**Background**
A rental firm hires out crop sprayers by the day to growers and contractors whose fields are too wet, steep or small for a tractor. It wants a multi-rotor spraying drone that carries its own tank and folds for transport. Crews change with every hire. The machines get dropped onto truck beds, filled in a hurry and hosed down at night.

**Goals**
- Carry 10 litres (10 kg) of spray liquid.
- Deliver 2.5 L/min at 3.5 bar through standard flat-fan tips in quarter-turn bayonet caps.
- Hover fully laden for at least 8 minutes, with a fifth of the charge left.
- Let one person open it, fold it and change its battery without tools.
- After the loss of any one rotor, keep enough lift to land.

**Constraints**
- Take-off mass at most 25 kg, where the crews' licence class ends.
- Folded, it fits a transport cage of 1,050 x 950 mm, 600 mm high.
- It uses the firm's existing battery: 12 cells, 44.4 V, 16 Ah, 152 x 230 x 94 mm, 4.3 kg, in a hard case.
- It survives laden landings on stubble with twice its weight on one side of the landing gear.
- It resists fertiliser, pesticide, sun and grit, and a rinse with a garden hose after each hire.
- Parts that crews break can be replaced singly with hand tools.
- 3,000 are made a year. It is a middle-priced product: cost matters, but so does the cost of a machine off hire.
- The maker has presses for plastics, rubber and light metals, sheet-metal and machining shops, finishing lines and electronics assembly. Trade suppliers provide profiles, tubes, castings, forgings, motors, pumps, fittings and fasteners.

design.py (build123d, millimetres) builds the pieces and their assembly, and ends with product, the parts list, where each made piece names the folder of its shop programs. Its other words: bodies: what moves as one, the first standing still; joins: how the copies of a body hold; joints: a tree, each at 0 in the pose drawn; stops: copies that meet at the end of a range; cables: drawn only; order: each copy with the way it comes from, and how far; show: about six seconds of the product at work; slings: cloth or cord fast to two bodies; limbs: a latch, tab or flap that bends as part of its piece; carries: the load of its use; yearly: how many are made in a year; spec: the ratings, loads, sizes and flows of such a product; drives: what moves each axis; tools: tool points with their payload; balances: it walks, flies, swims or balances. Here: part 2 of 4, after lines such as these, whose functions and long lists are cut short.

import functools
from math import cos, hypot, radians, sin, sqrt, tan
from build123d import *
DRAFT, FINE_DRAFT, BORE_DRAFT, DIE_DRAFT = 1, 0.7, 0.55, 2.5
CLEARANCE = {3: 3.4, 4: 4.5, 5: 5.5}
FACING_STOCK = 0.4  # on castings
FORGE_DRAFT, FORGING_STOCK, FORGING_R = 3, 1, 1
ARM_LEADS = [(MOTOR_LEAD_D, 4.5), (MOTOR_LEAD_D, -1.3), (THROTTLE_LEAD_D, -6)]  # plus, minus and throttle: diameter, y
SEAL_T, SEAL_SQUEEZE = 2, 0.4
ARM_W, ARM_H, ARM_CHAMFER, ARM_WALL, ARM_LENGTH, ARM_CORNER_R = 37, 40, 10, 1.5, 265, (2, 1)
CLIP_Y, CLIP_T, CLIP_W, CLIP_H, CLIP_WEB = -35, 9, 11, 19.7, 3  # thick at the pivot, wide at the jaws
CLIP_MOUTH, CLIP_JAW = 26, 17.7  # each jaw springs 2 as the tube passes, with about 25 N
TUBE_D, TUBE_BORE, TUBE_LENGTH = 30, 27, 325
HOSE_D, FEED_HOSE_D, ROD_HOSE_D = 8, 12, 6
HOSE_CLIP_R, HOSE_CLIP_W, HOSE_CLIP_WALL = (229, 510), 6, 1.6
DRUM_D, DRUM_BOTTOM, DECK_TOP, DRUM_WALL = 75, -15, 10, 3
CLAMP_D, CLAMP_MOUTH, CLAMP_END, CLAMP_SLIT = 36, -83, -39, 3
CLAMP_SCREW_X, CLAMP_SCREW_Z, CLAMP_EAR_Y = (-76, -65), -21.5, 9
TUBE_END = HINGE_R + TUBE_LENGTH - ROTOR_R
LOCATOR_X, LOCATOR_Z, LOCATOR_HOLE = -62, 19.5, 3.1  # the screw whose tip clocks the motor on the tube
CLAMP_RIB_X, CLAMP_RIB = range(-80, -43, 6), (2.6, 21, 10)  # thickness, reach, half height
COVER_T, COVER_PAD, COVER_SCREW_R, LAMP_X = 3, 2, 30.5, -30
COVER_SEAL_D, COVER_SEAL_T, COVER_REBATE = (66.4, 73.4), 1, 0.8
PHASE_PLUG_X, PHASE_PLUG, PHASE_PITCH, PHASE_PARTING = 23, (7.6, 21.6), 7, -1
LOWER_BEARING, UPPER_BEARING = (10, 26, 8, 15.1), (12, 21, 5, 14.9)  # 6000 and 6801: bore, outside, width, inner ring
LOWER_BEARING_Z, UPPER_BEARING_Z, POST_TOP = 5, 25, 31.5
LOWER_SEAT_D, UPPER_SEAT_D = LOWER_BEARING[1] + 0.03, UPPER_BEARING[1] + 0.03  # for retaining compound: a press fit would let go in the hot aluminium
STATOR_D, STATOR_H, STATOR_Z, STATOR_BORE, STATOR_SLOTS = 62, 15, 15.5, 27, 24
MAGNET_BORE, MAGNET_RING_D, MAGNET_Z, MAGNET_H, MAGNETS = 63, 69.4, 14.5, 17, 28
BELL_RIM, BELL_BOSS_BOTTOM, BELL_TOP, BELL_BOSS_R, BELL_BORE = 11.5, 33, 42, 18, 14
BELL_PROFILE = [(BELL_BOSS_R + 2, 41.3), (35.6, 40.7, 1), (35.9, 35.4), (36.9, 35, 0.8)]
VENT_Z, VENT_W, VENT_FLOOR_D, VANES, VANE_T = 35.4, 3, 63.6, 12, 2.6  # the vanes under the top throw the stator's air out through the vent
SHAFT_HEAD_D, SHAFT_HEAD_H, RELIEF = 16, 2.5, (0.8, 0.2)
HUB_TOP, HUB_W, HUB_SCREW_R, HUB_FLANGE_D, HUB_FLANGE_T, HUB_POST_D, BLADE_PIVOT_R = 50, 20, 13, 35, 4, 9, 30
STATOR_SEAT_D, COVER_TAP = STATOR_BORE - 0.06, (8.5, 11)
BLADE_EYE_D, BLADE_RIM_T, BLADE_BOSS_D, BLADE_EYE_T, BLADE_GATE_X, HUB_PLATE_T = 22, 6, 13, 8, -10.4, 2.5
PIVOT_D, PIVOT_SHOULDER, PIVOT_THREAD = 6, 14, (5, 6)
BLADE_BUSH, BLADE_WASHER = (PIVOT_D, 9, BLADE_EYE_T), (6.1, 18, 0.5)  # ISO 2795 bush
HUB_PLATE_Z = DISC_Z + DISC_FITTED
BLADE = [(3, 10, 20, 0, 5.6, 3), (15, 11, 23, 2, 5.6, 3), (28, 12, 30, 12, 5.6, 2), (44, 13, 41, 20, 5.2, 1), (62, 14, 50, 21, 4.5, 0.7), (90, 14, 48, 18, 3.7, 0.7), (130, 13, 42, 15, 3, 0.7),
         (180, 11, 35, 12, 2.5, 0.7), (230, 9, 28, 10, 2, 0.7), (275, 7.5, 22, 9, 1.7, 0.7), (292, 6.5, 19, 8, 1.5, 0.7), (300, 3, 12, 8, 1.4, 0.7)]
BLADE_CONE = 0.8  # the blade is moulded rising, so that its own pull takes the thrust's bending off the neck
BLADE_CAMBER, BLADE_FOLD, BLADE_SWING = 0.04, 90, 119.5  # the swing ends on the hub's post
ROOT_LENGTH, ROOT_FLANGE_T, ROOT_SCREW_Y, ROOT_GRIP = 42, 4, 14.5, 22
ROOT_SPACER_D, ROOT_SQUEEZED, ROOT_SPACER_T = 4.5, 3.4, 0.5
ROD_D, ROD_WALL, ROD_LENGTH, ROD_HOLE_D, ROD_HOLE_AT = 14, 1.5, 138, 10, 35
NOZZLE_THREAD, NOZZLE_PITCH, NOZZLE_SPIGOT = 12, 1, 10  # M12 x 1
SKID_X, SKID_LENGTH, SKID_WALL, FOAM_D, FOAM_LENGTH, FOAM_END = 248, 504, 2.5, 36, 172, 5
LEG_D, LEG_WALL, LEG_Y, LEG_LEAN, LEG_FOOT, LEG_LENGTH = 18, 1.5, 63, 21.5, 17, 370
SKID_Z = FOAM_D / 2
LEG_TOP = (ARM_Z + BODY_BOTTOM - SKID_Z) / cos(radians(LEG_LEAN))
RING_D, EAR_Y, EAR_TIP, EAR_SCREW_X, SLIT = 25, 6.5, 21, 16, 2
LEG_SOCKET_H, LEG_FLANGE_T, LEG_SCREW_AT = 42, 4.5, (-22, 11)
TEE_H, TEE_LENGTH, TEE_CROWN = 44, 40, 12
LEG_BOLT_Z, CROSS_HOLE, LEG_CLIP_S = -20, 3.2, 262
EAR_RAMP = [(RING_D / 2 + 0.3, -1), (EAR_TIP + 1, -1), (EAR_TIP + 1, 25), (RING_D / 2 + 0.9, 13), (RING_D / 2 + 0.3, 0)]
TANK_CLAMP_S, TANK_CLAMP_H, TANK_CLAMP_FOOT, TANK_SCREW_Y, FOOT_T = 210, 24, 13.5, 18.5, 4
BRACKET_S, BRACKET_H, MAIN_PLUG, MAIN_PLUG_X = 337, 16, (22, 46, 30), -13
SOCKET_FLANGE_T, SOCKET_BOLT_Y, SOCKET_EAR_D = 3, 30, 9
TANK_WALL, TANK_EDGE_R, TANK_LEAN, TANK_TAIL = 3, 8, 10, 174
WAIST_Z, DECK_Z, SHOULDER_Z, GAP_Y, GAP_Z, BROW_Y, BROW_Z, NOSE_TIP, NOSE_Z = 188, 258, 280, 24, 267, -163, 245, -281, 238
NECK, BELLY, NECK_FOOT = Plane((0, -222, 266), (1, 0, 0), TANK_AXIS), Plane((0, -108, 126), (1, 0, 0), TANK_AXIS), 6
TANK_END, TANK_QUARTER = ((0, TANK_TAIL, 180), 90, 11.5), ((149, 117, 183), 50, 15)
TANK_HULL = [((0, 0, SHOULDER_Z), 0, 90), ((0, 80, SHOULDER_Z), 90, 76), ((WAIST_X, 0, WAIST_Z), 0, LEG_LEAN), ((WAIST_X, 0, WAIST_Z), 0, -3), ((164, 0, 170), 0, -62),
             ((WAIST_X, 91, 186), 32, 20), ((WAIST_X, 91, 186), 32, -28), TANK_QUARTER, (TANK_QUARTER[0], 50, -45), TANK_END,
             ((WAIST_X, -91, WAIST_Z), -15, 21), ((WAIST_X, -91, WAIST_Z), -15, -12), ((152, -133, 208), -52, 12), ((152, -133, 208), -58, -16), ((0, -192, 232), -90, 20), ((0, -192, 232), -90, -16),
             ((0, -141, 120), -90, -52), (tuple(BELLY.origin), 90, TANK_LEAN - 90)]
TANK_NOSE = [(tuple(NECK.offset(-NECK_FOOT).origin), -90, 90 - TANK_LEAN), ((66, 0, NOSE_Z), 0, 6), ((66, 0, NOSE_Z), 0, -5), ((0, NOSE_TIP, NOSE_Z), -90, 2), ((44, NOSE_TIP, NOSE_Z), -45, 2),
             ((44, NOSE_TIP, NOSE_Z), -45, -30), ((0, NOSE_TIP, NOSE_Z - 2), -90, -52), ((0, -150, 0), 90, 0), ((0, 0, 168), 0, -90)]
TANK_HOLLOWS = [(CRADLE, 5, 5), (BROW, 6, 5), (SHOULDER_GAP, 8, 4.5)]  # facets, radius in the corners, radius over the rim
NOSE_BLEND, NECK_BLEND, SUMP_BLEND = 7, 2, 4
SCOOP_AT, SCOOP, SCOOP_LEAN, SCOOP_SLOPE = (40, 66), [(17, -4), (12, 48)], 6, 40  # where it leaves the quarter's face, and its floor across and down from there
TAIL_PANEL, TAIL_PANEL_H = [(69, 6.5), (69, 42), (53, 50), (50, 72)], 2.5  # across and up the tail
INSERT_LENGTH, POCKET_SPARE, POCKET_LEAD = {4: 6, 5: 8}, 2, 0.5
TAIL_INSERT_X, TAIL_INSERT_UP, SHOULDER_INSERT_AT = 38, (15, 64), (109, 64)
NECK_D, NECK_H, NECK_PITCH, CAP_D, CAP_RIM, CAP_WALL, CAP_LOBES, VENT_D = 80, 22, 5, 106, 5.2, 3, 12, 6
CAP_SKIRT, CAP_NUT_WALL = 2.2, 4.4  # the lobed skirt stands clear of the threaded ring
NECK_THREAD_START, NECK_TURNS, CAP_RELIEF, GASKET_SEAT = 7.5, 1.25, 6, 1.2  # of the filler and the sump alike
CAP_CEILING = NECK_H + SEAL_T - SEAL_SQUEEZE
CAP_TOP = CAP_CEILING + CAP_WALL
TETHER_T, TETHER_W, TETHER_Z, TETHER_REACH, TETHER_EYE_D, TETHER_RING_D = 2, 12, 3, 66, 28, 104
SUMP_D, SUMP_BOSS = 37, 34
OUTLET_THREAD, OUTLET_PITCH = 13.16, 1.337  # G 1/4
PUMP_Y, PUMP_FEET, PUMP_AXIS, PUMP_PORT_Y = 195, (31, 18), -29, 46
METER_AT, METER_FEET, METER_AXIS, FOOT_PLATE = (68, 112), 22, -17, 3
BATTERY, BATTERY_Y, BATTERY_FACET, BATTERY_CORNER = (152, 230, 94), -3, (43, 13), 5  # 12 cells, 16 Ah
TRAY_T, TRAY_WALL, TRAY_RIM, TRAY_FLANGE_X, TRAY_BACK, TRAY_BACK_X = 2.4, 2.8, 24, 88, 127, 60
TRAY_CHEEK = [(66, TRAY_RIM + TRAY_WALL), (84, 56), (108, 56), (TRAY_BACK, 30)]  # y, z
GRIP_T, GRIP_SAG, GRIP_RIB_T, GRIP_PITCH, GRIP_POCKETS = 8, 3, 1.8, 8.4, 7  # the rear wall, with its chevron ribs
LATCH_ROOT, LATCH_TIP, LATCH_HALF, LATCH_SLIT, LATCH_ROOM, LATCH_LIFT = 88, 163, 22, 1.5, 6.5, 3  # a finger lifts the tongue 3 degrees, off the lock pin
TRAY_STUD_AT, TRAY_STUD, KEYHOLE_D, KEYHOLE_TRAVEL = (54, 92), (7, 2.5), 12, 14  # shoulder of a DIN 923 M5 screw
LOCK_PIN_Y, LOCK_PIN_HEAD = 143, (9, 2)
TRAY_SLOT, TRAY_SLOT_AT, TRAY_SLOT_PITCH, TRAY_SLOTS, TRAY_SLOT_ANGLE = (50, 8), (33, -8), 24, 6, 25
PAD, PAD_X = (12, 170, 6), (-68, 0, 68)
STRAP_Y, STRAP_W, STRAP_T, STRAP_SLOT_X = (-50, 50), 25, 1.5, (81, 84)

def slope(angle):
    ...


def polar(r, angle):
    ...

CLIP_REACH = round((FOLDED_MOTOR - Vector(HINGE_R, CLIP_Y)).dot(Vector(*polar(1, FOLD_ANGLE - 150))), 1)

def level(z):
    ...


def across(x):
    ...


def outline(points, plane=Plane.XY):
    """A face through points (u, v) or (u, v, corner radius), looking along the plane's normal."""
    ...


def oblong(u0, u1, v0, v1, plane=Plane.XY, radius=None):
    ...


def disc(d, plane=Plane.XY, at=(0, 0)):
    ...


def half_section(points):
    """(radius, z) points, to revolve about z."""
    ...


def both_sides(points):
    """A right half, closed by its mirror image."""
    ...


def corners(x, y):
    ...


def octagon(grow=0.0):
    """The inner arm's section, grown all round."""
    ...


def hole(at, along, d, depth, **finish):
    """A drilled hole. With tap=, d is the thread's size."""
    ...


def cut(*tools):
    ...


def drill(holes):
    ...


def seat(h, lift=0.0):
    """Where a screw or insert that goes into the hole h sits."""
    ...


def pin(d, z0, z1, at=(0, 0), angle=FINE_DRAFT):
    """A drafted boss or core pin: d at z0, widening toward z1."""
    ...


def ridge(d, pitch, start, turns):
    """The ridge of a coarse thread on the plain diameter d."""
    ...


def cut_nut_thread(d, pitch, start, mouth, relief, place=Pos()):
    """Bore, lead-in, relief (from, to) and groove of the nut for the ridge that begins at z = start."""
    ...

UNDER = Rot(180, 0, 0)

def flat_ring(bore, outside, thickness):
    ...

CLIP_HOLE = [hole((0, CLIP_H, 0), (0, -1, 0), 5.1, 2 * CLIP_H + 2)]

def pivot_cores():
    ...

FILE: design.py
def make_arm_clip(drilled=True):  # lies flat: x from the pivot to the jaws, y along the pivot
    tip, r, half = CLIP_REACH + 15, CLIP_T / 2, CLIP_W / 2
    with BuildPart() as clip:
        edge = [(9, CLIP_H, 8), (31, 11, 20), (CLIP_REACH - 13, 10, 0.5)]
        extrude(outline([(-r - 0.5, CLIP_H), *edge, *((x, -y, radius) for x, y, radius in reversed(edge)), (-r - 0.5, -CLIP_H)]), half, taper=DRAFT)
        add(Solid.make_cone(CLIP_JAW, CLIP_JAW - half * slope(BORE_DRAFT), half, Plane((CLIP_REACH, 0, 0))))
        lips = [(CLIP_REACH + 2, CLIP_JAW - 0.6), (CLIP_REACH + 9, CLIP_JAW - 1.1), (tip, CLIP_JAW + 0.9)]
        extrude(outline([*lips, *((x, -y) for x, y in reversed(lips))]), half, taper=BORE_DRAFT)
        mouth = [[(CLIP_REACH, w), (tip - 6.5, w), (tip + 1, w + 3.5), (tip + 9, w + 3.5), (tip + 9, -w - 3.5), (tip + 1, -w - 3.5), (tip - 6.5, -w), (CLIP_REACH, -w)] for w in (CLIP_MOUTH / 2, CLIP_MOUTH / 2 + half * slope(BORE_DRAFT))]
        cut(pin(TUBE_D, 0, half, (CLIP_REACH, 0), BORE_DRAFT))
        loft([outline(mouth[0]), outline(mouth[1], level(half))], ruled=True, mode=Mode.SUBTRACT)
        with BuildSketch(level(half)):
            inset = [(r + 1, CLIP_H - 2.5), (9, CLIP_H - 2.5), (31, 8.8), (CLIP_REACH - 13, 7.8)]
            add(outline([*inset, *((x, -y) for x, y in reversed(inset))]))
            add(disc(2 * CLIP_JAW - 0.4, at=(CLIP_REACH, 0)), mode=Mode.SUBTRACT)
            with Locations((23, 0)):
                with GridLocations(9, 0, 3, 1):
                    Rectangle(1.6, 2 * CLIP_H, mode=Mode.SUBTRACT)
            with GridLocations(0, 6.6, 1, 2):
                Rectangle(2 * CLIP_REACH, 1.6, mode=Mode.SUBTRACT)
        extrude(amount=CLIP_WEB / 2 - half, taper=DRAFT, mode=Mode.SUBTRACT)
        with BuildSketch(Plane.XZ):
            add(outline([(-r - 1, 0), (0, 0), (0, r), (r + 3, r), (r + 10, half + 1), (-r - 1, half + 1)]))
            Circle(r, mode=Mode.SUBTRACT)
        extrude(amount=CLIP_H + 1, both=True, mode=Mode.SUBTRACT)
        mirror(about=Plane.XY)
        cut(*pivot_cores())
        if drilled:
            drill(CLIP_HOLE)
    return clip.part


HOSE_DROP = tuple(h / 2 + HOSE_CLIP_WALL + HOSE_D / 2 + 0.5 for h in (ARM_H, TUBE_D, LEG_D))


def hose_clip(tube, band, drop):  # z along the arm, the eye toward -y
    with BuildPart() as clip:
        with BuildSketch():
            add(band)
            add(oblong(-3.5, 3.5, -drop, 0))
            add(disc(HOSE_D + 0.2 + 2 * HOSE_CLIP_WALL, at=(0, -drop)))
            add([tube, disc(HOSE_D + 0.2, at=(0, -drop))], mode=Mode.SUBTRACT)
        extrude(amount=HOSE_CLIP_W / 2 - 0.1, both=True)
    return clip.part


def make_inner_hose_clip():
    return hose_clip(outline([(*p, 2) for p in octagon(-0.2)]), outline([(*p, 3) for p in octagon(HOSE_CLIP_WALL)]), HOSE_DROP[0])


def make_outer_hose_clip():
    return hose_clip(disc(TUBE_D - 0.5), disc(TUBE_D + 2 * HOSE_CLIP_WALL), HOSE_DROP[1])


def make_leg_hose_clip():
    return hose_clip(disc(LEG_D - 0.5), disc(LEG_D + 2 * HOSE_CLIP_WALL), HOSE_DROP[2])


# ---------------------------------------------------------------- power unit

COVER_SCREWS = corners(*polar(COVER_SCREW_R, 45))
CLAMP_SCREWS = [hole((x, -CLAMP_EAR_Y, CLAMP_SCREW_Z), (0, 1, 0), CLEARANCE[3], CLAMP_EAR_Y - 0.5) for x in CLAMP_SCREW_X]
LOCATOR = hole((LOCATOR_X, 0, LOCATOR_Z), (0, 0, -1), 3, 8, tap=3)
BASE_HOLES = [*CLAMP_SCREWS, *(hole((x, CLAMP_EAR_Y, CLAMP_SCREW_Z), (0, -1, 0), 3, CLAMP_EAR_Y + 1.2, tap=3) for x in CLAMP_SCREW_X), LOCATOR]
RIM_HOLES = [hole((*at, DRUM_BOTTOM), (0, 0, 1), 3, COVER_TAP[1], tap=3, tap_depth=COVER_TAP[0]) for at in COVER_SCREWS]
LOWER_SEAT_TOP, UPPER_SEAT_TOP = LOWER_BEARING_Z + LOWER_BEARING[2], UPPER_BEARING_Z + UPPER_BEARING[2]
DECK_UNDERSIDE, BOSS_BOTTOM, POST_SHOULDER, POST_RELIEF_D = DECK_TOP - DRUM_WALL, LOWER_BEARING_Z - 1, STATOR_Z, 21.6
NECK_HALF, LEAD_WAY = 14, 9


def clamp_core():
    """The clamp's bore as cast, and the leads' way from it into the drum."""
    bore = [(CLAMP_MOUTH, 0), (CLAMP_MOUTH, TUBE_D / 2 - 0.3), (TUBE_END - 0.5, TUBE_D / 2 - 1.1), (TUBE_END - 0.5, TUBE_BORE / 2 - 0.5), (CLAMP_END - 5, TUBE_BORE / 2 - 1), (CLAMP_END - 5, 0)]
    way = [oblong(-LEAD_WAY - g, LEAD_WAY + g, -9 - g, 4 + g, across(x), 3).outer_wire() for x, g in ((CLAMP_END - 5.1, 0.3), (-30, -0.3))]
    return Solid.revolve(outline(bore), 360, Axis.X), Solid.make_loft(way, ruled=True)


def phase_outline(grow, z):
    w, l = PHASE_PLUG[0] / 2 + grow, PHASE_PLUG[1] / 2 + grow
    return oblong(PHASE_PLUG_X - w, PHASE_PLUG_X + w, -l, l, level(z), w - 1)


def make_motor_base(machined=True):
    """Drum for the speed controller, post for stator and bearings, and the slit clamp for the 30 mm tube. The lower bearing takes the thrust; the upper one comes in with the rotor and finds its own depth."""
    r, lean = DRUM_D / 2, slope(DIE_DRAFT)
    room = r - DRUM_WALL - 0.6
    boss = Solid.make_loft([outline([(-w, -w, w - 1), (4, -w), (4, w), (-w, w, w - 1)], level(z)).outer_wire() for z, w in ((DRUM_BOTTOM, 4), (DECK_UNDERSIDE + 1, 5))], ruled=True)
    thick, reach, high = CLAMP_RIB
    rib = Solid.make_loft([oblong(g - thick / 2, thick / 2 - g, g - reach, reach - g, level(z)).outer_wire() for z, g in ((-high, high * lean), (0, 0), (high, high * lean))], ruled=True)
    with BuildPart() as base:
        revolve(half_section([(0, DRUM_BOTTOM), (r + DRUM_BOTTOM * lean, DRUM_BOTTOM), (r, 0), (r - DECK_TOP * lean, DECK_TOP, 1), (16, DECK_TOP, 1), (15.6, POST_SHOULDER),
                              (STATOR_BORE / 2 + 1.1, POST_SHOULDER), (STATOR_BORE / 2 + 0.4, POST_TOP), (0, POST_TOP)]), Axis.Z)
        revolve(outline([(CLAMP_MOUTH, 0), (CLAMP_MOUTH, CLAMP_D / 2, 1), (CLAMP_END - 2.5, CLAMP_D / 2), (CLAMP_END + 1, DECK_TOP - 0.5), (CLAMP_END + 1, 0)]), Axis.X)
        with Locations(*[(x, 0) for x in CLAMP_RIB_X]):
            add(rib)
        loft([oblong(CLAMP_RIB_X[0], CLAMP_RIB_X[-1], -w, w, level(z)) for z, w in ((-high, CLAMP_D / 2 - 2), (0, CLAMP_D / 2 + 1), (high, CLAMP_D / 2 - 2))], ruled=True)
        add(pin(7, LOCATOR_Z, TUBE_D / 2, (LOCATOR_X, 0), DIE_DRAFT))
        loft([oblong(CLAMP_END - 8 + abs(z) * lean, -30, -NECK_HALF + abs(z) * lean, NECK_HALF - abs(z) * lean, level(z)) for z in (DRUM_BOTTOM, 0, DECK_TOP - 0.4)], ruled=True)
        loft([oblong(CLAMP_MOUTH + 1.5 - g, CLAMP_SCREW_X[1] + 6 + g, -CLAMP_EAR_Y - g, CLAMP_EAR_Y + g, level(z), 2) for z, g in ((-26, -0.32), (-14, 0.2))], ruled=True)
        loft([oblong(CLAMP_MOUTH - 1, TUBE_END - 3 + g, -CLAMP_SLIT / 2 - g, CLAMP_SLIT / 2 + g, level(z)) for z, g in ((-27, 0.35), (-12, -0.3))], ruled=True, mode=Mode.SUBTRACT)
        revolve(half_section([(0, DRUM_BOTTOM), (room, DRUM_BOTTOM), (room - 1, DECK_UNDERSIDE, 1.5), (16.6, DECK_UNDERSIDE, 1), (16.2, BOSS_BOTTOM), (LOWER_BEARING[1] / 2 - 0.4, BOSS_BOTTOM),
                              (LOWER_BEARING[1] / 2 - 0.8, LOWER_SEAT_TOP - 0.5), (UPPER_BEARING[1] / 2 - 0.1, LOWER_SEAT_TOP - 0.5), (UPPER_BEARING[1] / 2 - 1, POST_TOP),
                              (0, POST_TOP)]), Axis.Z, mode=Mode.SUBTRACT)
        with PolarLocations(COVER_SCREW_R, len(COVER_SCREWS), start_angle=45):
            add(boss)
        loft([phase_outline(0.08, DECK_TOP + 1), phase_outline(0.3, DECK_UNDERSIDE - 1)], ruled=True, mode=Mode.SUBTRACT)
        cut(*clamp_core())
        if machined:
            revolve(half_section([(0, BOSS_BOTTOM), (LOWER_SEAT_D / 2 + 0.3, BOSS_BOTTOM), (LOWER_SEAT_D / 2, BOSS_BOTTOM + 0.3), (LOWER_SEAT_D / 2, LOWER_SEAT_TOP), (POST_RELIEF_D / 2, LOWER_SEAT_TOP),
                                  (POST_RELIEF_D / 2, UPPER_BEARING_Z - 1), (UPPER_SEAT_D / 2, UPPER_BEARING_Z - 1), (UPPER_SEAT_D / 2, POST_TOP - 0.5), (UPPER_SEAT_D / 2 + 0.5, POST_TOP),
                                  (0, POST_TOP)]), Axis.Z, mode=Mode.SUBTRACT)
            revolve(oblong(STATOR_SEAT_D / 2, 20, POST_SHOULDER, POST_TOP, Plane.XZ), Axis.Z, mode=Mode.SUBTRACT)
            extrude(disc(TUBE_D, across(CLAMP_MOUTH)), TUBE_END - CLAMP_MOUTH, mode=Mode.SUBTRACT)
            drill(BASE_HOLES + RIM_HOLES)
    return base.part


BUSH_HEAD, BUSH_LENGTH, BUSH_END, LEAD_Z = CLAMP_END - TUBE_END - 4.5, 21, 3, -2.5


def make_lead_bush():  # z along the arm: it lines the leads' way into the drum and seals round each. It is slit with a knife to take them, and the slit closes in its seat
    def way(grow, z):
        return oblong(-LEAD_WAY - grow, LEAD_WAY + grow, -9 - grow, 4 + grow, level(z), 3)
    with BuildPart() as bush:
        add(Solid.make_cone(TUBE_BORE / 2 - 0.3, TUBE_BORE / 2 - 0.8, BUSH_HEAD))
        loft([way(0.4, BUSH_HEAD), way(-0.1, BUSH_LENGTH)], ruled=True)
        loft([way(-1, 0), way(-1.4, BUSH_LENGTH - BUSH_END)], ruled=True, mode=Mode.SUBTRACT)
        for d, y in ARM_LEADS:
            extrude(disc(d, at=(y, LEAD_Z)), BUSH_LENGTH, mode=Mode.SUBTRACT)
    return bush.part


ROOT_SCREWS = [hole((0, y, -COVER_T - COVER_PAD), (0, 0, 1), 3, 9, tap=3) for y in (-ROOT_SCREW_Y, ROOT_SCREW_Y)]
LAMP_STEM = 7


def make_motor_cover(drilled=True):  # origin on the face that meets the drum
    r = DRUM_D / 2 + DRUM_BOTTOM * slope(DIE_DRAFT)
    with BuildPart() as cover:
        revolve(half_section([(0, 0), (r, 0), (r - 0.6, -COVER_T), (0, -COVER_T)]), Axis.Z)
        loft([oblong(LAMP_X - 10 + g, 0, g - NECK_HALF + 1.5, NECK_HALF - 1.5 - g, level(z), 6 - g) for z, g in ((0, 0), (-COVER_T, 0.6))], ruled=True)
        loft([oblong(-w, w, -ROOT_SCREW_Y - w + 4, ROOT_SCREW_Y + w - 4, level(z), w - 3) for z, w in ((-COVER_T, 13), (-COVER_T - COVER_PAD, 12))], ruled=True)
        revolve(half_section([(COVER_SEAL_D[0] / 2 - 0.6, 0), (COVER_SEAL_D[0] / 2 - 0.5, -COVER_REBATE), (r + 0.5, -COVER_REBATE), (r + 0.6, 0)]), Axis.Z, mode=Mode.SUBTRACT)
        for at in COVER_SCREWS:
            cut(pin(CLEARANCE[3], 0, -COVER_T, at, DIE_DRAFT))
        cut(pin(LAMP_STEM, 0, -COVER_T, (LAMP_X + 4, 0), DIE_DRAFT))
        if drilled:
            drill(ROOT_SCREWS)
    return cover.part


def make_cover_gasket():
    return flat_ring(*COVER_SEAL_D, COVER_SEAL_T)


HUB_SCREWS = [polar(HUB_SCREW_R, a) for a in (0, 180, 90, 270)]
BELL_HOLES = [hole((*at, BELL_TOP), (0, 0, -1), 3, BELL_TOP - BELL_BOSS_BOTTOM + 4, tap=3) for at in HUB_SCREWS]
RING_SEAT_D, RING_SEAT_TOP = MAGNET_RING_D + 0.06, MAGNET_Z + MAGNET_H


def make_bell(machined=True):
    r, stock = RING_SEAT_D / 2, 0 if machined else FACING_STOCK
    rim, top, ceiling, vane_bottom = BELL_RIM - stock, BELL_TOP + stock, VENT_Z + VENT_W + 0.3, BELL_BOSS_BOTTOM + 1
    inside = [(r - 0.3, rim), (r - 1.2, RING_SEAT_TOP - 0.5), (r - 2, RING_SEAT_TOP - 0.5), (r - 2.4, ceiling), (BELL_BOSS_R, ceiling), (BELL_BOSS_R - 0.5, BELL_BOSS_BOTTOM), (0, BELL_BOSS_BOTTOM)]
    vane = Solid.make_loft([oblong(BELL_BOSS_R - 1, r - 1, -w, w, level(z)).outer_wire() for z, w in ((vane_bottom, VANE_T / 2), (ceiling + 0.5, VANE_T / 2 + 0.25))], ruled=True)
    with BuildPart() as bell:
        revolve(half_section([(0, top), (BELL_BOSS_R - 1, top), (BELL_BOSS_R, BELL_TOP), *BELL_PROFILE, (DRUM_D / 2, rim), *inside]), Axis.Z)
        with PolarLocations(0, VANES):
            add(vane)
        cut(pin(BELL_BORE - 1.8, top, BELL_BOSS_BOTTOM, angle=DIE_DRAFT + 1))
        if machined:
            revolve(half_section([(0, BELL_RIM), (r + 0.4, BELL_RIM), (r, BELL_RIM + 0.4), (r, RING_SEAT_TOP), (0, RING_SEAT_TOP)]), Axis.Z, mode=Mode.SUBTRACT)
            extrude(disc(BELL_BORE, level(BELL_BOSS_BOTTOM)), BELL_TOP, mode=Mode.SUBTRACT)
            revolve(oblong(VENT_FLOOR_D / 2, DRUM_D, VENT_Z, VENT_Z + VENT_W, Plane.XZ), Axis.Z, mode=Mode.SUBTRACT)
            drill(BELL_HOLES)
    return bell.part


SHAFT_END, SHAFT_TAP = LOWER_BEARING_Z + 0.2, (11, 14)
# Shaft from its lower end up: radius, z. The lower journal slides, and the screw clamps its ring; the upper one is k5, and its ring is pressed on up to the shoulder; the bell's seat is 0.03 over its bore.
LOWER_JOURNAL, WAIST, UPPER_JOURNAL, BELL_SEAT = LOWER_BEARING[0] / 2 - 0.005, UPPER_BEARING[0] / 2 - 0.02, UPPER_BEARING[0] / 2 + 0.003, BELL_BORE / 2 + 0.015
SHAFT_PROFILE = [(LOWER_JOURNAL - 0.4, SHAFT_END), (LOWER_JOURNAL, SHAFT_END + 0.4), (LOWER_JOURNAL, LOWER_SEAT_TOP), (WAIST - 0.1, LOWER_SEAT_TOP), (WAIST, LOWER_SEAT_TOP + 0.3), (WAIST, UPPER_BEARING_Z - 1),
                 (UPPER_JOURNAL, UPPER_BEARING_Z - 0.5), (UPPER_JOURNAL, UPPER_SEAT_TOP), (BELL_SEAT - 0.15, UPPER_SEAT_TOP), (BELL_SEAT, UPPER_SEAT_TOP + 1), (BELL_SEAT, BELL_TOP), (SHAFT_HEAD_D / 2, BELL_TOP),
                 (SHAFT_HEAD_D / 2, BELL_TOP + SHAFT_HEAD_H)]
SHAFT_RELIEFS = [(LOWER_JOURNAL, LOWER_SEAT_TOP), (UPPER_JOURNAL, UPPER_SEAT_TOP), (BELL_SEAT, BELL_TOP)]


def make_rotor_shaft():
    with BuildPart() as shaft:
        revolve(half_section([(0, SHAFT_END), *SHAFT_PROFILE, (0, BELL_TOP + SHAFT_HEAD_H)]), Axis.Z)
        for r, z in SHAFT_RELIEFS:
            revolve(oblong(r - RELIEF[1], r + 1, z - RELIEF[0], z, Plane.XZ), Axis.Z, mode=Mode.SUBTRACT)
        drill([hole((0, 0, SHAFT_END), (0, 0, 1), 4, SHAFT_TAP[1], tap=4, tap_depth=SHAFT_TAP[0])])
    return shaft.part


PIVOTS = [(BLADE_PIVOT_R, 0), (-BLADE_PIVOT_R, 0)]
PIVOT_FLOOR, HUB_BORE, HUB_BAR_TOP = HUB_PLATE_Z + HUB_PLATE_T - PIVOT_SHOULDER, SHAFT_HEAD_D + 0.03, HUB_TOP - 1

def make_hub(machined=True):  # forged, as it carries the blades' pull; the shoulder of each blade's bolt stands in a counterbore, so that its thread takes no bending
    parting, screw_seat = BELL_TOP - FORGING_STOCK, BELL_TOP + HUB_FLANGE_T
    with BuildPart() as hub:
        with BuildSketch(level(parting)):
            SlotCenterToCenter(2 * BLADE_PIVOT_R, HUB_W + 1.4)
        extrude(amount=HUB_BAR_TOP - parting, taper=FORGE_DRAFT)
        fillet(hub.edges().group_by(Axis.Z)[-1], FORGING_R)
        for d, foot, top, places in ((HUB_FLANGE_D, parting, screw_seat + 0.6, [(0, 0)]), (BLADE_WASHER[1], HUB_BAR_TOP - 1, HUB_TOP + FORGING_STOCK, PIVOTS), (HUB_POST_D + 0.1, HUB_BAR_TOP - 1, HUB_PLATE_Z + FORGING_STOCK, HUB_SCREWS[:2])):
            with Locations(*places):
                add(Solid.revolve(half_section([(0, foot), (d / 2, foot), (d / 2 - (top - foot) * slope(FORGE_DRAFT), top, FORGING_R), (0, top)]), 360, Axis.Z))
        fillet(hub.edges(Select.NEW), 2 * FORGING_R)
        if machined:
            split(bisect_by=level(BELL_TOP))
            split(bisect_by=level(HUB_PLATE_Z), keep=Keep.BOTTOM)
            extrude([disc(HUB_W, level(HUB_TOP), at) for at in PIVOTS], FORGING_STOCK, mode=Mode.SUBTRACT)
            extrude(disc(HUB_BORE, level(BELL_TOP)), HUB_TOP - BELL_TOP, mode=Mode.SUBTRACT)
            drill([hole((*at, HUB_TOP), (0, 0, -1), d, HUB_TOP - floor) for at in PIVOTS for d, floor in ((PIVOT_D, PIVOT_FLOOR), (PIVOT_THREAD[0], BELL_TOP))])
            drill([*(hole((*at, HUB_PLATE_Z), (0, 0, -1), CLEARANCE[3], HUB_PLATE_Z - BELL_TOP) for at in HUB_SCREWS), *(hole((*at, HUB_TOP), (0, 0, -1), PIVOT_D, HUB_TOP - screw_seat) for at in HUB_SCREWS[2:])])
    return hub.part


HUB_PLATE_HOLES = [*((at, PIVOT_D + 0.1) for at in PIVOTS), *((at, CLEARANCE[3]) for at in HUB_SCREWS[:2])]


def make_hub_plate():
    with BuildPart() as plate:
        with BuildSketch():
            SlotCenterToCenter(2 * BLADE_PIVOT_R, HUB_W)
            add([disc(d, at=at) for at, d in HUB_PLATE_HOLES], mode=Mode.SUBTRACT)
        extrude(amount=HUB_PLATE_T)
    return plate.part


def blade_line(station, side, hand):
    """Points from the leading to the trailing edge: on the back (side 1), the camber line (0) or the face (-1)."""
    x, lead, chord, pitch, thickness, edge = station
    points, rise = [], max(x - BLADE[1][0], 0) * slope(BLADE_CONE)
    for t in (0, 0.04, 0.12, 0.28, 0.5, 0.75, 1):
        swell = 2.6 * sqrt(t) * (1 - t)
        y = lead - t * chord * cos(radians(pitch))
        z = rise + y * slope(pitch) + BLADE_CAMBER * chord * min(pitch / 8, 1) * (4 * t * (1 - t) - 0.7) + side * (edge + (thickness - edge) * swell) / 2
        points.append(Vector(x, hand * y, z))
    return points


def blade_curve(points):
    return Edge.make_spline(points, parameters=[0, 0.1, 0.22, 0.4, 0.6, 0.8, 1])


def blade(hand):
    """A twisted blade along x from its pivot; hand 1 turns anticlockwise seen from above."""
    sections = []
    for station in BLADE:
        back, face = blade_line(station, 1, hand), blade_line(station, -1, hand)
        sections.append(Wire([blade_curve(back), Edge.make_line(back[-1], face[-1]), blade_curve(face), Edge.make_line(face[0], back[0])]))
    r, boss, h, rim, lean = BLADE_EYE_D / 2, BLADE_BOSS_D / 2, BLADE_EYE_T / 2, BLADE_RIM_T / 2, slope(DRAFT)
    with BuildPart() as part:
        add(Solid.make_loft(sections))
        revolve(half_section([(0, -h), (boss, -h), (boss + 0.3, -rim), (r - rim * lean, -rim), (r, 0), (r - rim * lean, rim), (boss + 0.3, rim), (boss, h), (0, h)]), Axis.Z)
        extrude(outline([(-r - 1, -h), (BLADE_GATE_X + h * lean, -h), (BLADE_GATE_X, 0), (BLADE_GATE_X + h * lean, h), (-r - 1, h)], Plane.XZ), r, both=True, mode=Mode.SUBTRACT)
        for end in (h, -h):
            cut(pin(BLADE_BUSH[1] - 0.09, 0, end))
    return part.part


def make_anticlockwise_blade():
    return blade(1)


def make_clockwise_blade():
    return blade(-1)


def make_rod_root():  # origin on the face that meets the motor's cover
    with BuildPart() as root:
        with BuildSketch():
            SlotCenterToCenter(2 * ROOT_SCREW_Y, 10, rotation=90)
            Circle(11.5)
            with GridLocations(0, 2 * ROOT_SCREW_Y, 1, 2):
                Circle(ROOT_SPACER_D / 2 - 0.1, mode=Mode.SUBTRACT)
        extrude(amount=-ROOT_FLANGE_T)
        revolve(half_section([(0, -1), (10.5, -1), (10, -14), (9.2, -ROOT_LENGTH, 1), (0, -ROOT_LENGTH)]), Axis.Z)
        revolve(half_section([(0, 0), (5.5, 0), (5, ROOT_GRIP - ROOT_LENGTH), (ROD_D / 2 - 0.25, ROOT_GRIP - ROOT_LENGTH), (ROD_D / 2 - 0.25, -ROOT_LENGTH), (0, -ROOT_LENGTH)]), Axis.Z, mode=Mode.SUBTRACT)
    return root.part


def tube(d, wall, length, holes=()):
    with BuildPart() as part:
        with BuildSketch():
            Circle(d / 2)
            Circle(d / 2 - wall, mode=Mode.SUBTRACT)
        extrude(amount=length)
        drill(holes)
    return part.part


ROD_HOLES = [hole((-ROD_D / 2, 0, ROD_LENGTH - ROD_HOLE_AT), (1, 0, 0), ROD_HOLE_D, ROD_D / 2),
             hole((0, 0, 0), (0, 0, 1), NOZZLE_THREAD, NOZZLE_SPIGOT + 4, tap=NOZZLE_THREAD, pitch=NOZZLE_PITCH)]


def make_drop_rod():
    return tube(ROD_D, ROD_WALL, ROD_LENGTH, ROD_HOLES)


# ---------------------------------------------------------------- landing gear

LEG_HOLES = [hole((0, -LEG_D / 2, LEG_TOP + LEG_BOLT_Z - LEG_FOOT), (0, 1, 0), CROSS_HOLE, LEG_D + 2)]


def make_leg():
    return tube(LEG_D, LEG_WALL, LEG_LENGTH, LEG_HOLES)


SKID_HOLES = [hole((-LEG_D / 2, 0, SKID_LENGTH / 2 + y), (1, 0, 0), CROSS_HOLE, LEG_D + 2) for y in (-LEG_Y, LEG_Y)]


def make_skid():
    return tube(LEG_D, SKID_WALL, SKID_LENGTH, SKID_HOLES)


def make_skid_sleeve():  # origin in the closed end
    r = FOAM_D / 2
    with BuildPart() as sleeve:
        revolve(half_section([(0, 0), (r, 0, 5), (r, FOAM_LENGTH, 3), (LEG_D / 2 - 0.4, FOAM_LENGTH), (LEG_D / 2 - 0.4, FOAM_END), (0, FOAM_END)]), Axis.Z)
    return sleeve.part


def ring_with_ears(y=0.0):
    """The section of a slit ring on an 18 mm leg, before its bore and slit."""
    return disc(RING_D, at=(0, y)).fuse(oblong(0, EAR_TIP, y - EAR_Y, y + EAR_Y, radius=2)).clean().face()


def slit(z0, z1, y=0.0):
    """The slit between a ring's ears, opening from z0 toward z1."""
    ends = ((z0, SLIT / 2), (z1, SLIT / 2 + abs(z1 - z0) * slope(FINE_DRAFT)))
    return Solid.make_loft([oblong(0, EAR_TIP + 1, y - w, y + w, level(z)).outer_wire() for z, w in ends], ruled=True)


def open_ring(z, y=0.0):
    """Bore and slit of a ring that is parted in its middle."""
    cut(pin(LEG_D, 0, z, (0, y)), slit(0, z, y))


def drill_point(h):
    """The cone that a 118 degree drill leaves under the hole h."""
    return Solid.make_cone(h["d"] / 2, 0, h["d"] / 2 / slope(59), Plane(h["at"] + h["along"] * h["depth"], z_dir=h["along"]))


def ear_hole(z, y=0.0, sunk=0.0):
    return hole((EAR_SCREW_X, y - EAR_Y + sunk, z), (0, 1, 0), CLEARANCE[3], 2 * EAR_Y + 2)


FLANGE = Plane((0, 0, 0), (cos(radians(LEG_LEAN)), 0, -sin(radians(LEG_LEAN))), (sin(radians(LEG_LEAN)), 0, cos(radians(LEG_LEAN))))
LEG_END = LEG_FOOT + LEG_LENGTH - LEG_TOP
LEG_SOCKET_HOLES = [ear_hole(9 - LEG_SOCKET_H, sunk=0.6), *(hole(FLANGE.from_local_coords((LEG_SCREW_AT[0], y, -LEG_FLANGE_T)), FLANGE.z_dir, CLEARANCE[5], LEG_FLANGE_T + 3) for y in (-LEG_SCREW_AT[1], LEG_SCREW_AT[1]))]
LEG_SOCKET_SEAT = [hole((0, 0, -LEG_SOCKET_H), (0, 0, 1), LEG_D, LEG_SOCKET_H + LEG_END),
                   hole((0, (15 - LEG_BOLT_Z) * slope(FINE_DRAFT) - RING_D / 2 - 0.05, LEG_BOLT_Z), (0, 1, 0), CROSS_HOLE, RING_D + 2)]


def make_leg_socket(drilled=True):  # origin where the leg's axis meets the body's floor
    flange = outline([(-30, -18, 6), (-8, -18, 10), (14, -11, 6), (14, 11, 6), (-8, 18, 10), (-30, 18, 6)], level(15))
    with BuildPart() as socket:
        extrude(flange, -30, taper=DRAFT)
        split(bisect_by=FLANGE.offset(-LEG_FLANGE_T))
        extrude(ring_with_ears().translate((0, 0, 15)), -LEG_SOCKET_H - 15, taper=FINE_DRAFT)
        loft([oblong(x, 0, -w, w, level(z)) for z, x, w in ((8, -28, 2), (-30, -11.5, 1.5))], ruled=True)
        split(bisect_by=FLANGE, keep=Keep.BOTTOM)
        cut(pin(LEG_D - 0.9, LEG_END, -LEG_SOCKET_H), pin(LEG_D - 2 * LEG_WALL - 1.5, 6, LEG_END - 1, angle=DIE_DRAFT), slit(3, -LEG_SOCKET_H))
        if drilled:
            drill(LEG_SOCKET_HOLES + LEG_SOCKET_SEAT)
            cut(drill_point(LEG_SOCKET_SEAT[0]))
    return socket.part


TEE_HOLES = [ear_hole(TEE_H - 8, sunk=0.45), hole((-RING_D / 2 - 0.3, 0, 0), (1, 0, 0), CROSS_HOLE, RING_D + 3), hole((0, 0, TEE_H), (0, 0, -1), LEG_D, TEE_H - LEG_FOOT)]


def make_skid_tee(drilled=True):  # origin on the skid's axis
    with BuildPart() as tee:
        extrude(ring_with_ears(), TEE_H, taper=FINE_DRAFT)
        extrude(outline(EAR_RAMP, Plane.XZ), EAR_Y + 1, both=True, mode=Mode.SUBTRACT)
        extrude(disc(RING_D + 0.6, Plane.XZ), TEE_LENGTH / 2, both=True)
        for side in (1, -1):
            add(Solid.make_cone(LEG_D / 2 + 0.02, LEG_D / 2 + 0.21, TEE_LENGTH / 2, Plane((0, 0, 0), z_dir=(0, side, 0))), mode=Mode.SUBTRACT)
        crown = Solid.extrude(disc(RING_D + 0.6, Plane.XZ.offset(LEG_D)), (0, 2 * LEG_D, 0)).split(level(TEE_CROWN), keep=Keep.BOTTOM)
        cut(pin(LEG_D - 0.95, TEE_CROWN - 4, TEE_H).cut(crown), slit(TEE_CROWN + 1, TEE_H))
        if drilled:
            drill(TEE_HOLES)
            cut(drill_point(TEE_HOLES[2]))
    return tee.part


TANK_CLAMP_HOLES = [ear_hole(0), *(hole((FOOT_T - TANK_CLAMP_FOOT, y, 0), (-1, 0, 0), CLEARANCE[5], FOOT_T + 3) for y in (-TANK_SCREW_Y, TANK_SCREW_Y))]


def make_tank_clamp(drilled=True):
    with BuildPart() as clamp:
        with BuildSketch() as section:
            add(ring_with_ears())
            add(oblong(-TANK_CLAMP_FOOT, FOOT_T - TANK_CLAMP_FOOT, -TANK_SCREW_Y - 7, TANK_SCREW_Y + 7, radius=1))
            fillet([v for v in section.vertices() if abs(v.X - FOOT_T + TANK_CLAMP_FOOT) < 0.01 and abs(v.Y) < RING_D / 2], 1)
        extrude(amount=TANK_CLAMP_H / 2, taper=FINE_DRAFT)
        open_ring(TANK_CLAMP_H / 2)
        mirror(about=Plane.XY)
        if drilled:
            drill(TANK_CLAMP_HOLES)
    return clamp.part


BRACKET_HOLES = [ear_hole(0, y) for y in (-LEG_Y, LEG_Y)]
SOCKET_BOLTS = [(MAIN_PLUG_X, y) for y in (-SOCKET_BOLT_Y, SOCKET_BOLT_Y)]


def make_plug_bracket(drilled=True):
    w, l = MAIN_PLUG[0] / 2, MAIN_PLUG[1] / 2
    with BuildPart() as bracket:
        with BuildSketch():
            add([ring_with_ears(y) for y in (-LEG_Y, LEG_Y)])
            Rectangle(4, 2 * LEG_Y)
            with Locations((MAIN_PLUG_X, 0)):
                RectangleRounded(2 * w + 6, 2 * l + 6, 5)
                SlotCenterToCenter(2 * SOCKET_BOLT_Y, SOCKET_EAR_D, rotation=90)
        extrude(amount=BRACKET_H / 2, taper=FINE_DRAFT)
        cut(*(pin(CLEARANCE[3], 0, BRACKET_H / 2, at) for at in SOCKET_BOLTS))
        loft([oblong(MAIN_PLUG_X - w - g, MAIN_PLUG_X + w + g, -l - g, l + g, level(z), 2) for z, g in ((0, 0.04), (BRACKET_H / 2, 0.14))], ruled=True, mode=Mode.SUBTRACT)
        for y in (-LEG_Y, LEG_Y):
            open_ring(BRACKET_H / 2, y)
        mirror(about=Plane.XY)
        if drilled:
            drill(BRACKET_HOLES)
    return bracket.part


# ---------------------------------------------------------------- tank

def facet(at, bearing, elevation, side=1):
    x, y = polar(cos(radians(elevation)), bearing)
    at = Vector(at)
    return Plane((side * at.X, at.Y, at.Z), z_dir=(side * x, y, sin(radians(elevation))))


@functools.cache
def kernel(facets, radius):
    solid = Solid.make_box(800, 800, 800, Plane((-400, -400, -200)))
    for f in facets:
        for side in (1, -1) if abs(facet(*f).z_dir.X) > 1e-6 else (1,):
            solid = solid.split(facet(*f, side).offset(-radius), keep=Keep.BOTTOM)
    return solid.clean()


def faceted(facets, radius, wall):
    """The solid inside the facets with its edges rounded, less a wall."""
    return kernel(tuple(facets), radius).offset_3d(None, radius - wall)


def upright(f):
    """A facet's plane, with x level and y up its face."""
    plane = facet(*f)
    return Plane(plane.origin, Vector(0, 0, 1).cross(plane.z_dir), plane.z_dir)


TAIL_FACE = upright(TANK_END).offset(TAIL_PANEL_H)


def sloped(points, plane, depth, shift):
    """An outline whose flanks spread as they go down from the plane, with every face moved inward by shift."""
    rings = [Face(outline(points).outer_wire().offset_2d(d / slope(SCOOP_SLOPE) - shift * slope(SCOOP_SLOPE / 2) + 0.01, kind=Kind.INTERSECTION)) for d in (0, depth)]
    return Solid.make_loft([plane.offset(-d - shift).from_local_coords(ring.outer_wire()) for d, ring in zip((0, depth), rings)], ruled=True)


def scoop(wall):
    """The recess in a rear quarter; with a wall, what the inside loses to it."""
    floor = Plane(upright(TANK_QUARTER).location * Pos(*SCOOP_AT) * Rot(180 + SCOOP_LEAN, 0, 0))
    return sloped(both_sides(SCOOP), floor, 8, -wall)


LEG_FRAMES = [Rot(0, 0, a) * Pos(SKID_X, y, SKID_Z) * Rot(0, -LEG_LEAN, 0) for a in (0, 180) for y in (-LEG_Y, LEG_Y)]


def insert_seat(d, at, along):
    return hole(at, along, d, INSERT_LENGTH[d] + POCKET_SPARE)


CLAMP_INSERTS = [insert_seat(5, (leg * Pos(-TANK_CLAMP_FOOT, y, TANK_CLAMP_S)).position, -Plane(leg).x_dir) for leg in LEG_FRAMES for y in (-TANK_SCREW_Y, TANK_SCREW_Y)]
TRAY_INSERTS = [insert_seat(5, (*at, DECK_Z), (0, 0, -1)) for at in (*corners(*TRAY_STUD_AT), (0, LOCK_PIN_Y))]
BELLY_INSERTS = [insert_seat(4, BELLY.from_local_coords(p), BELLY.z_dir) for p in [*((x, PUMP_Y + y) for x, y in corners(*PUMP_FEET)), *((METER_AT[0] + x, METER_AT[1]) for x in (-METER_FEET, METER_FEET))]]
SPARE_INSERTS = [*(insert_seat(4, TAIL_FACE.from_local_coords((x, up)), -TAIL_FACE.z_dir) for x in (-TAIL_INSERT_X, TAIL_INSERT_X) for up in TAIL_INSERT_UP),
                 *(insert_seat(4, (*at, SHOULDER_Z), (0, 0, -1)) for at in corners(*SHOULDER_INSERT_AT))]  # for accessories, such as a radar on the tail
LARGE_INSERTS, SMALL_INSERTS = CLAMP_INSERTS + TRAY_INSERTS, BELLY_INSERTS + SPARE_INSERTS


def insert_pocket(h, wall):
    """The pocket for an insert, with its lead-in; with a wall, the boss that it raises inside the tank."""
    r, floor = h["d"] / 2 + 0.48 + wall, -h["depth"] - wall
    profile = [(0, 1 - wall), (r + POCKET_LEAD, 1 - wall), (r + POCKET_LEAD, -wall), (r, -wall - POCKET_LEAD), (r, floor, POCKET_SPARE + wall), (0, floor)]
    return seat(h) * Solid.revolve(half_section(profile), 360, Axis.Z)


def tank_shape(wall=0.0, flash=0.0):
    """The tank's outside, or with a wall its inside; flash lengthens filler and sump."""
    r, s, corner, end = NECK_D / 2 - wall, SUMP_D / 2 - wall, wall * slope(22.5), NECK_H + flash
    collar = half_section([(0, -14), (r + 16 - corner, -14), (r, TETHER_Z - 1 - corner, NECK_BLEND + wall), (r, end), (0, end)])
    neck, sump = NECK.from_local_coords(Solid.revolve(collar, 360, Axis.Z)), Solid.make_cylinder(s, end + 8, BELLY.offset(-end))
    with BuildPart() as tank:
        add(faceted(TANK_HULL, TANK_EDGE_R, wall))
        for facets, radius, rim in TANK_HOLLOWS:
            cut(faceted(facets, radius, -wall))
            fillet(tank.edges(Select.NEW), rim - wall)
        for swelling, blend in ((faceted(TANK_NOSE, TANK_EDGE_R, wall), NOSE_BLEND), (neck, NECK_BLEND), (sump, SUMP_BLEND)):
            add(swelling)
            fillet(tank.edges(Select.NEW), blend + wall)
        add(sloped(both_sides(TAIL_PANEL), TAIL_FACE, TAIL_PANEL_H + 1.5, wall))
        cut(scoop(wall), scoop(wall).mirror(Plane.YZ))
        cut(*(insert_pocket(h, wall) for h in LARGE_INSERTS + SMALL_INSERTS))
        if not wall:
            add([place * ridge(d, NECK_PITCH, NECK_THREAD_START, NECK_TURNS) for place, d in ((NECK.location, NECK_D), (BELLY.location * UNDER, SUMP_D))])
    return tank.part


def make_tank():
    with BuildPart() as tank:
        add(tank_shape())
        cut(tank_shape(TANK_WALL, 1))
    return tank.part


CAP_THREAD = dict(pitch=NECK_PITCH, start=NECK_THREAD_START, mouth=CAP_RIM, relief=(CAP_CEILING - GASKET_SEAT - CAP_RELIEF, CAP_CEILING - GASKET_SEAT))
CAP_BORE_DRAFT = (CAP_CEILING - CAP_RIM) * slope(BORE_DRAFT)


def make_filler_cap(threaded=True):  # origin at the foot of the tank's neck
    r = NECK_D / 2 + 0.1
    with BuildPart() as cap:
        for wall, top, mode in ((0, CAP_TOP, Mode.ADD), (CAP_SKIRT, CAP_CEILING - 1, Mode.SUBTRACT)):
            with BuildSketch(level(CAP_RIM)):
                Circle(CAP_D / 2 - 1.5 - wall)
                with PolarLocations(CAP_D / 2 + 17, CAP_LOBES):
                    Circle(21 + wall, mode=Mode.SUBTRACT)
            extrude(amount=top - CAP_RIM, taper=DRAFT, mode=mode)
        add(pin(2 * (r + CAP_NUT_WALL), CAP_RIM, CAP_CEILING, angle=BORE_DRAFT))
        revolve(half_section([(CAP_D / 2 - 6, CAP_TOP), (CAP_D / 2, CAP_TOP - 3.5), (CAP_D / 2, CAP_TOP)]), Axis.Z, mode=Mode.SUBTRACT)
        revolve(half_section([(0, CAP_RIM), (r + CAP_BORE_DRAFT, CAP_RIM), (r, CAP_CEILING), (0, CAP_CEILING)]), Axis.Z, mode=Mode.SUBTRACT)
        with BuildSketch(level(CAP_TOP - 1)) as sectors:
            Circle(42)
            Circle(19, mode=Mode.SUBTRACT)
            with PolarLocations(25, 3, start_angle=-90):
                Rectangle(50, 17, mode=Mode.SUBTRACT)
            fillet(sectors.vertices(), 3)
        extrude(amount=1, mode=Mode.SUBTRACT)
        revolve(half_section([(15.2, CAP_TOP), (15.4, CAP_TOP - 0.6), (16.4, CAP_TOP - 0.6), (16.6, CAP_TOP)]), Axis.Z, mode=Mode.SUBTRACT)
        cut(pin(VENT_D, CAP_TOP, CAP_CEILING))
        if threaded:
            cut_nut_thread(NECK_D, **CAP_THREAD)
    return cap.part


CAP_SEAL_D, SUMP_SEAL_D = (NECK_D - 10, NECK_D + 0.8), (SUMP_D - 9, SUMP_D + 0.8)


def make_cap_gasket():
    return flat_ring(*CAP_SEAL_D, SEAL_T)


def make_sump_gasket():
    return flat_ring(*SUMP_SEAL_D, SEAL_T)


TETHER_BEND = (CAP_TOP - TETHER_Z - TETHER_T) / 2


def make_cap_tether():  # a ring on the neck and an eye under the vent's head, joined by a loop
    middle = TETHER_Z + TETHER_T + TETHER_BEND
    with BuildPart() as tether:
        for z, outside, bore in ((TETHER_Z, TETHER_RING_D, NECK_D + 0.4), (CAP_TOP, TETHER_EYE_D, VENT_D + 0.4)):
            with BuildSketch(level(z)):
                Circle(outside / 2)
                add(oblong(-TETHER_W / 2, TETHER_W / 2, -TETHER_REACH, 0))
                Circle(bore / 2, mode=Mode.SUBTRACT)
            extrude(amount=TETHER_T)
        revolve(oblong(-TETHER_W / 2, TETHER_W / 2, CAP_TOP, CAP_TOP + TETHER_T, Plane.XZ.offset(TETHER_REACH)), Axis((0, -TETHER_REACH, middle), (1, 0, 0)), 180)
    return tether.part


OUTLET_HOLE = [hole((0, 0, -SUMP_BOSS), (0, 0, 1), OUTLET_THREAD, 20, tap=OUTLET_THREAD, pitch=OUTLET_PITCH)]
STRAINER_D, SUMP_CAP_D = 22, 50


def make_sump_cap(threaded=True):  # origin at the foot of the sump
    r, floor = SUMP_D / 2 + 0.1, -CAP_CEILING
    with BuildPart() as cap:
        revolve(half_section([(r + CAP_BORE_DRAFT, -CAP_RIM), (SUMP_CAP_D / 2, -CAP_RIM), (SUMP_CAP_D / 2 - 0.4, floor - CAP_WALL, 2), (10.5, floor - CAP_WALL), (10.2, -SUMP_BOSS), (5.4, -SUMP_BOSS), (5.2, floor),
                              (STRAINER_D / 2 - 3, floor), (STRAINER_D / 2 - 2.9, floor + 1), (STRAINER_D / 2 - 1.25, floor + 1), (STRAINER_D / 2 - 1.15, floor), (r, floor)]), Axis.Z)
        flute = Solid.make_cone(2, 2.3, CAP_CEILING - 4, Plane((SUMP_CAP_D / 2 + 1, 0, -8), z_dir=(0, 0, -1)))
        with PolarLocations(0, 16):
            add(flute, mode=Mode.SUBTRACT)
        if threaded:
            cut_nut_thread(SUMP_D, **CAP_THREAD, place=UNDER)
            drill([{**OUTLET_HOLE[0], "depth": SUMP_BOSS - CAP_CEILING + 1}])
    return cap.part


BATTERY_FRONT, BATTERY_REAR = (BATTERY_Y + end * BATTERY[1] / 2 for end in (-1, 1))
TRAY_PLAN = both_sides([(BATTERY_FACET[0], BATTERY_FRONT - 0.5, 4), (BATTERY[0] / 2 + 1, BATTERY_FRONT + BATTERY_FACET[1] - 0.5, 4), (BATTERY[0] / 2 + 1, BATTERY_REAR - BATTERY_CORNER, 4), (TRAY_BACK_X, TRAY_BACK, 2)])
TRAY_SLOT_PLACES = [Location((side * TRAY_SLOT_AT[0], TRAY_SLOT_AT[1] + (i - (TRAY_SLOTS - 1) / 2) * TRAY_SLOT_PITCH, 0), side * TRAY_SLOT_ANGLE) for side in (1, -1) for i in range(TRAY_SLOTS)]
GRIP_FACE, GRIP_TOP, GRIP_HALF = Plane.XZ.offset(-TRAY_BACK - GRIP_T), TRAY_CHEEK[-1][1], TRAY_BACK_X + 2
LATCH_TOP = Plane((0, TRAY_BACK, TRAY_T), (1, 0, 0), (0, sin(radians(FINE_DRAFT)), cos(radians(FINE_DRAFT))))


def tray_section(grow, z):
    return Face(outline(TRAY_PLAN).outer_wire().offset_2d(grow)).translate((0, 0, z)) if grow else outline(TRAY_PLAN, level(z))


def tray_room():
    """The inside of the tray."""
    with BuildPart(mode=Mode.PRIVATE) as room:
        extrude(tray_section(0, TRAY_T), BATTERY[2], dir=(0, 0, 1), taper=-FINE_DRAFT)
    return room.part


def grip_top(x):
    return GRIP_TOP - GRIP_SAG * (1 - (x / GRIP_HALF) ** 2)


def grip_pocket(i):
    """The i-th pocket from the middle of the rear wall; the ribs between them bend further toward the ends."""
    x0, x1 = i * GRIP_PITCH + GRIP_RIB_T / 2, (i + 1) * GRIP_PITCH - GRIP_RIB_T / 2
    foot = LATCH_ROOM + GRIP_RIB_T if x0 < LATCH_HALF else TRAY_T + 0.5
    bends = [0.7 * n * (n < GRIP_POCKETS) for n in (i, i + 1)]
    x1 += (i + 1 == GRIP_POCKETS) * GRIP_RIB_T
    return [(x0, foot), (x1, foot), (x1 + bends[1], GRIP_TOP / 2), (x1, grip_top(x1) - 2), (x0, grip_top(x0) - 2), (x0 + bends[0], GRIP_TOP / 2)]


def latch_window():
    """The room over the latch's tongue, where it passes under the rear wall."""
    ends = [(TRAY_BACK - 1, 0), (TRAY_BACK + GRIP_T, (GRIP_T + 1) * slope(DRAFT))]
    return Solid.make_loft([oblong(-LATCH_HALF - LATCH_SLIT - g, LATCH_HALF + LATCH_SLIT + g, -1, LATCH_ROOM + g, Plane.XZ.offset(-y)).outer_wire() for y, g in ends], ruled=True)


def make_battery_tray():  # with the battery strapped on, it drops over four studs and slides forward under their heads, until its latch falls over the lock pin
    flange_top, lean = TRAY_RIM + TRAY_WALL, TRAY_RIM * slope(FINE_DRAFT)
    waist = tray_section(TRAY_WALL + lean, TRAY_RIM)
    with BuildPart() as tray:
        extrude(waist, TRAY_RIM, dir=(0, 0, -1), taper=FINE_DRAFT)
        extrude(waist, TRAY_CHEEK[1][1] - TRAY_RIM, dir=(0, 0, 1), taper=FINE_DRAFT)
        with BuildSketch(level(TRAY_RIM)):
            add(oblong(-TRAY_FLANGE_X, TRAY_FLANGE_X, BATTERY_FRONT + 24, BATTERY_REAR + 3, radius=5))
            with Locations(*[(side * sum(STRAP_SLOT_X) / 2, y) for side in (1, -1) for y in STRAP_Y]):
                Rectangle(STRAP_SLOT_X[1] - STRAP_SLOT_X[0], STRAP_W + 2, mode=Mode.SUBTRACT)
        extrude(amount=TRAY_WALL)
        extrude(outline([(BATTERY_FRONT - 9, flange_top), *TRAY_CHEEK, (LATCH_TIP, GRIP_TOP), (LATCH_TIP, BATTERY[2]), (BATTERY_FRONT - 9, BATTERY[2])], Plane.YZ), TRAY_FLANGE_X, both=True, mode=Mode.SUBTRACT)
        loft([oblong(-GRIP_HALF + g, GRIP_HALF - g, TRAY_BACK, TRAY_BACK + GRIP_T, level(z)) for z, g in ((0, lean), (TRAY_RIM, 0), (GRIP_TOP, 0.1))], ruled=True)
        with BuildSketch(GRIP_FACE):
            with BuildLine():
                sag = ThreePointArc((-GRIP_HALF, GRIP_TOP), (0, grip_top(0)), (GRIP_HALF, GRIP_TOP))
                Line(sag @ 0, sag @ 1)
            make_face()
        extrude(amount=GRIP_T + 1, mode=Mode.SUBTRACT)
        cut(tray_room(), latch_window())
        for side in (1, -1):
            for i in range(GRIP_POCKETS):
                extrude(outline([(side * x, z) for x, z in grip_pocket(i)], GRIP_FACE), GRIP_T - TRAY_WALL, taper=DRAFT, mode=Mode.SUBTRACT)
        with BuildSketch():
            with Locations(*TRAY_SLOT_PLACES):
                SlotOverall(*TRAY_SLOT)
            for x, y in corners(*TRAY_STUD_AT):
                add(disc(KEYHOLE_D, at=(x, y - KEYHOLE_TRAVEL)))
                with Locations((x, y - KEYHOLE_TRAVEL / 2)):
                    SlotCenterToCenter(KEYHOLE_TRAVEL, TRAY_STUD[0] + 0.3, rotation=90)
            add(oblong(-LATCH_HALF - LATCH_SLIT, LATCH_HALF + LATCH_SLIT, LATCH_ROOT, TRAY_BACK, radius=0.7))
        extrude(amount=TRAY_T, mode=Mode.SUBTRACT)
        with BuildPart():
            with BuildSketch():
                add(outline(both_sides([(LATCH_HALF, LATCH_ROOT - 1), (LATCH_HALF, LATCH_TIP - 12, 4), (LATCH_HALF - 4, LATCH_TIP, 4)])))
                add(disc(LOCK_PIN_HEAD[0] + 0.3, at=(0, LOCK_PIN_Y)), mode=Mode.SUBTRACT)
            extrude(amount=TRAY_T)
            split(bisect_by=LATCH_TOP, keep=Keep.BOTTOM)
    return tray.part


def make_battery_pad():  # it keeps the strapped battery from sliding
    with BuildPart() as pad:
        with BuildSketch():
            RectangleRounded(*PAD[:2], 2)
        extrude(amount=PAD[2])
    return pad.part


# ---------------------------------------------------------------- bought parts

HEADS = {"cap": {3: (5.5, 3, 2.5), 4: (7, 4, 3), 5: (8.5, 5, 4)}, "button": {3: (5.7, 1.65, 2), 4: (7.6, 2.2, 2.5), 5: (9.5, 2.75, 3), 8: (14, 4.4, 5)}}  # across, high, key
LOCK_NUTS = {3: (5.5, 2.4, 4), 4: (7, 3.2, 5), 5: (8, 4.7, 6.2)}  # across flats, hexagon, overall

def make_screw(head, d, length):
    across_head, high, key = HEADS[head][d]
    r = across_head / 2
    crown = [(r, high - 0.1 * d), (r - 0.1 * d, high)] if head == "cap" else [(r, 0.15 * high), (0.88 * r, 0.5 * high), (0.5 * r, high)]
    with BuildPart() as screw:
        revolve(half_section([(0, -length), (0.38 * d, -length), (d / 2, 0.12 * d - length), (d / 2, 0), (r, 0), *crown, (0, high)]), Axis.Z)
        with BuildSketch(level(high)):
            RegularPolygon(key / 2, 6, major_radius=False)
        extrude(amount=-0.55 * high, mode=Mode.SUBTRACT)
    return screw.part


def make_tapping_screw(length):
    with BuildPart() as screw:
        revolve(half_section([(0, -length), (0.3, -length), (1.45, 2.3 - length), (1.45, 0), (2.75, 0), (2.75, 1.4), (1.8, 2.4), (0, 2.4)]), Axis.Z)
        with BuildSketch(level(2.4)):
            Rectangle(3, 0.7)
            Rectangle(0.7, 3)
        extrude(amount=-1.3, mode=Mode.SUBTRACT)
    return screw.part


def make_lock_nut(d):
    flats, hexagon, overall = LOCK_NUTS[d]
    with BuildPart() as nut:
        with BuildSketch():
            RegularPolygon(flats / 2, 6, major_radius=False)
        extrude(amount=hexagon)
        extrude(disc(0.94 * flats, level(hexagon)), overall - hexagon, taper=15)
        extrude(disc(d), overall, mode=Mode.SUBTRACT)
    return nut.part


def turned(profile):
    with BuildPart() as part:
        revolve(half_section(profile), Axis.Z)
    return part.part


def make_heat_insert(d, length):
    return turned([(d / 2, 0), (d / 2 + 0.5, 0), (d / 2 + 0.5, -length), (d / 2, -length)])


def make_shoulder_screw(head, shoulder, thread, key):
    """Head, shoulder and thread are each (diameter, length)."""
    r, s, t, tip = head[0] / 2, shoulder[0] / 2, thread[0] / 2, -shoulder[1] - thread[1]
    with BuildPart() as screw:
        revolve(half_section([(0, tip), (t - 0.5, tip), (t, tip + 0.5), (t, -shoulder[1]), (s, -shoulder[1]), (s, 0), (r, 0), (r, head[1] - 0.6), (r - 0.6, head[1]), (0, head[1])]), Axis.Z)
        with BuildSketch(level(head[1])):
            add(key)
        extrude(amount=-0.6 * head[1], mode=Mode.SUBTRACT)
    return screw.part
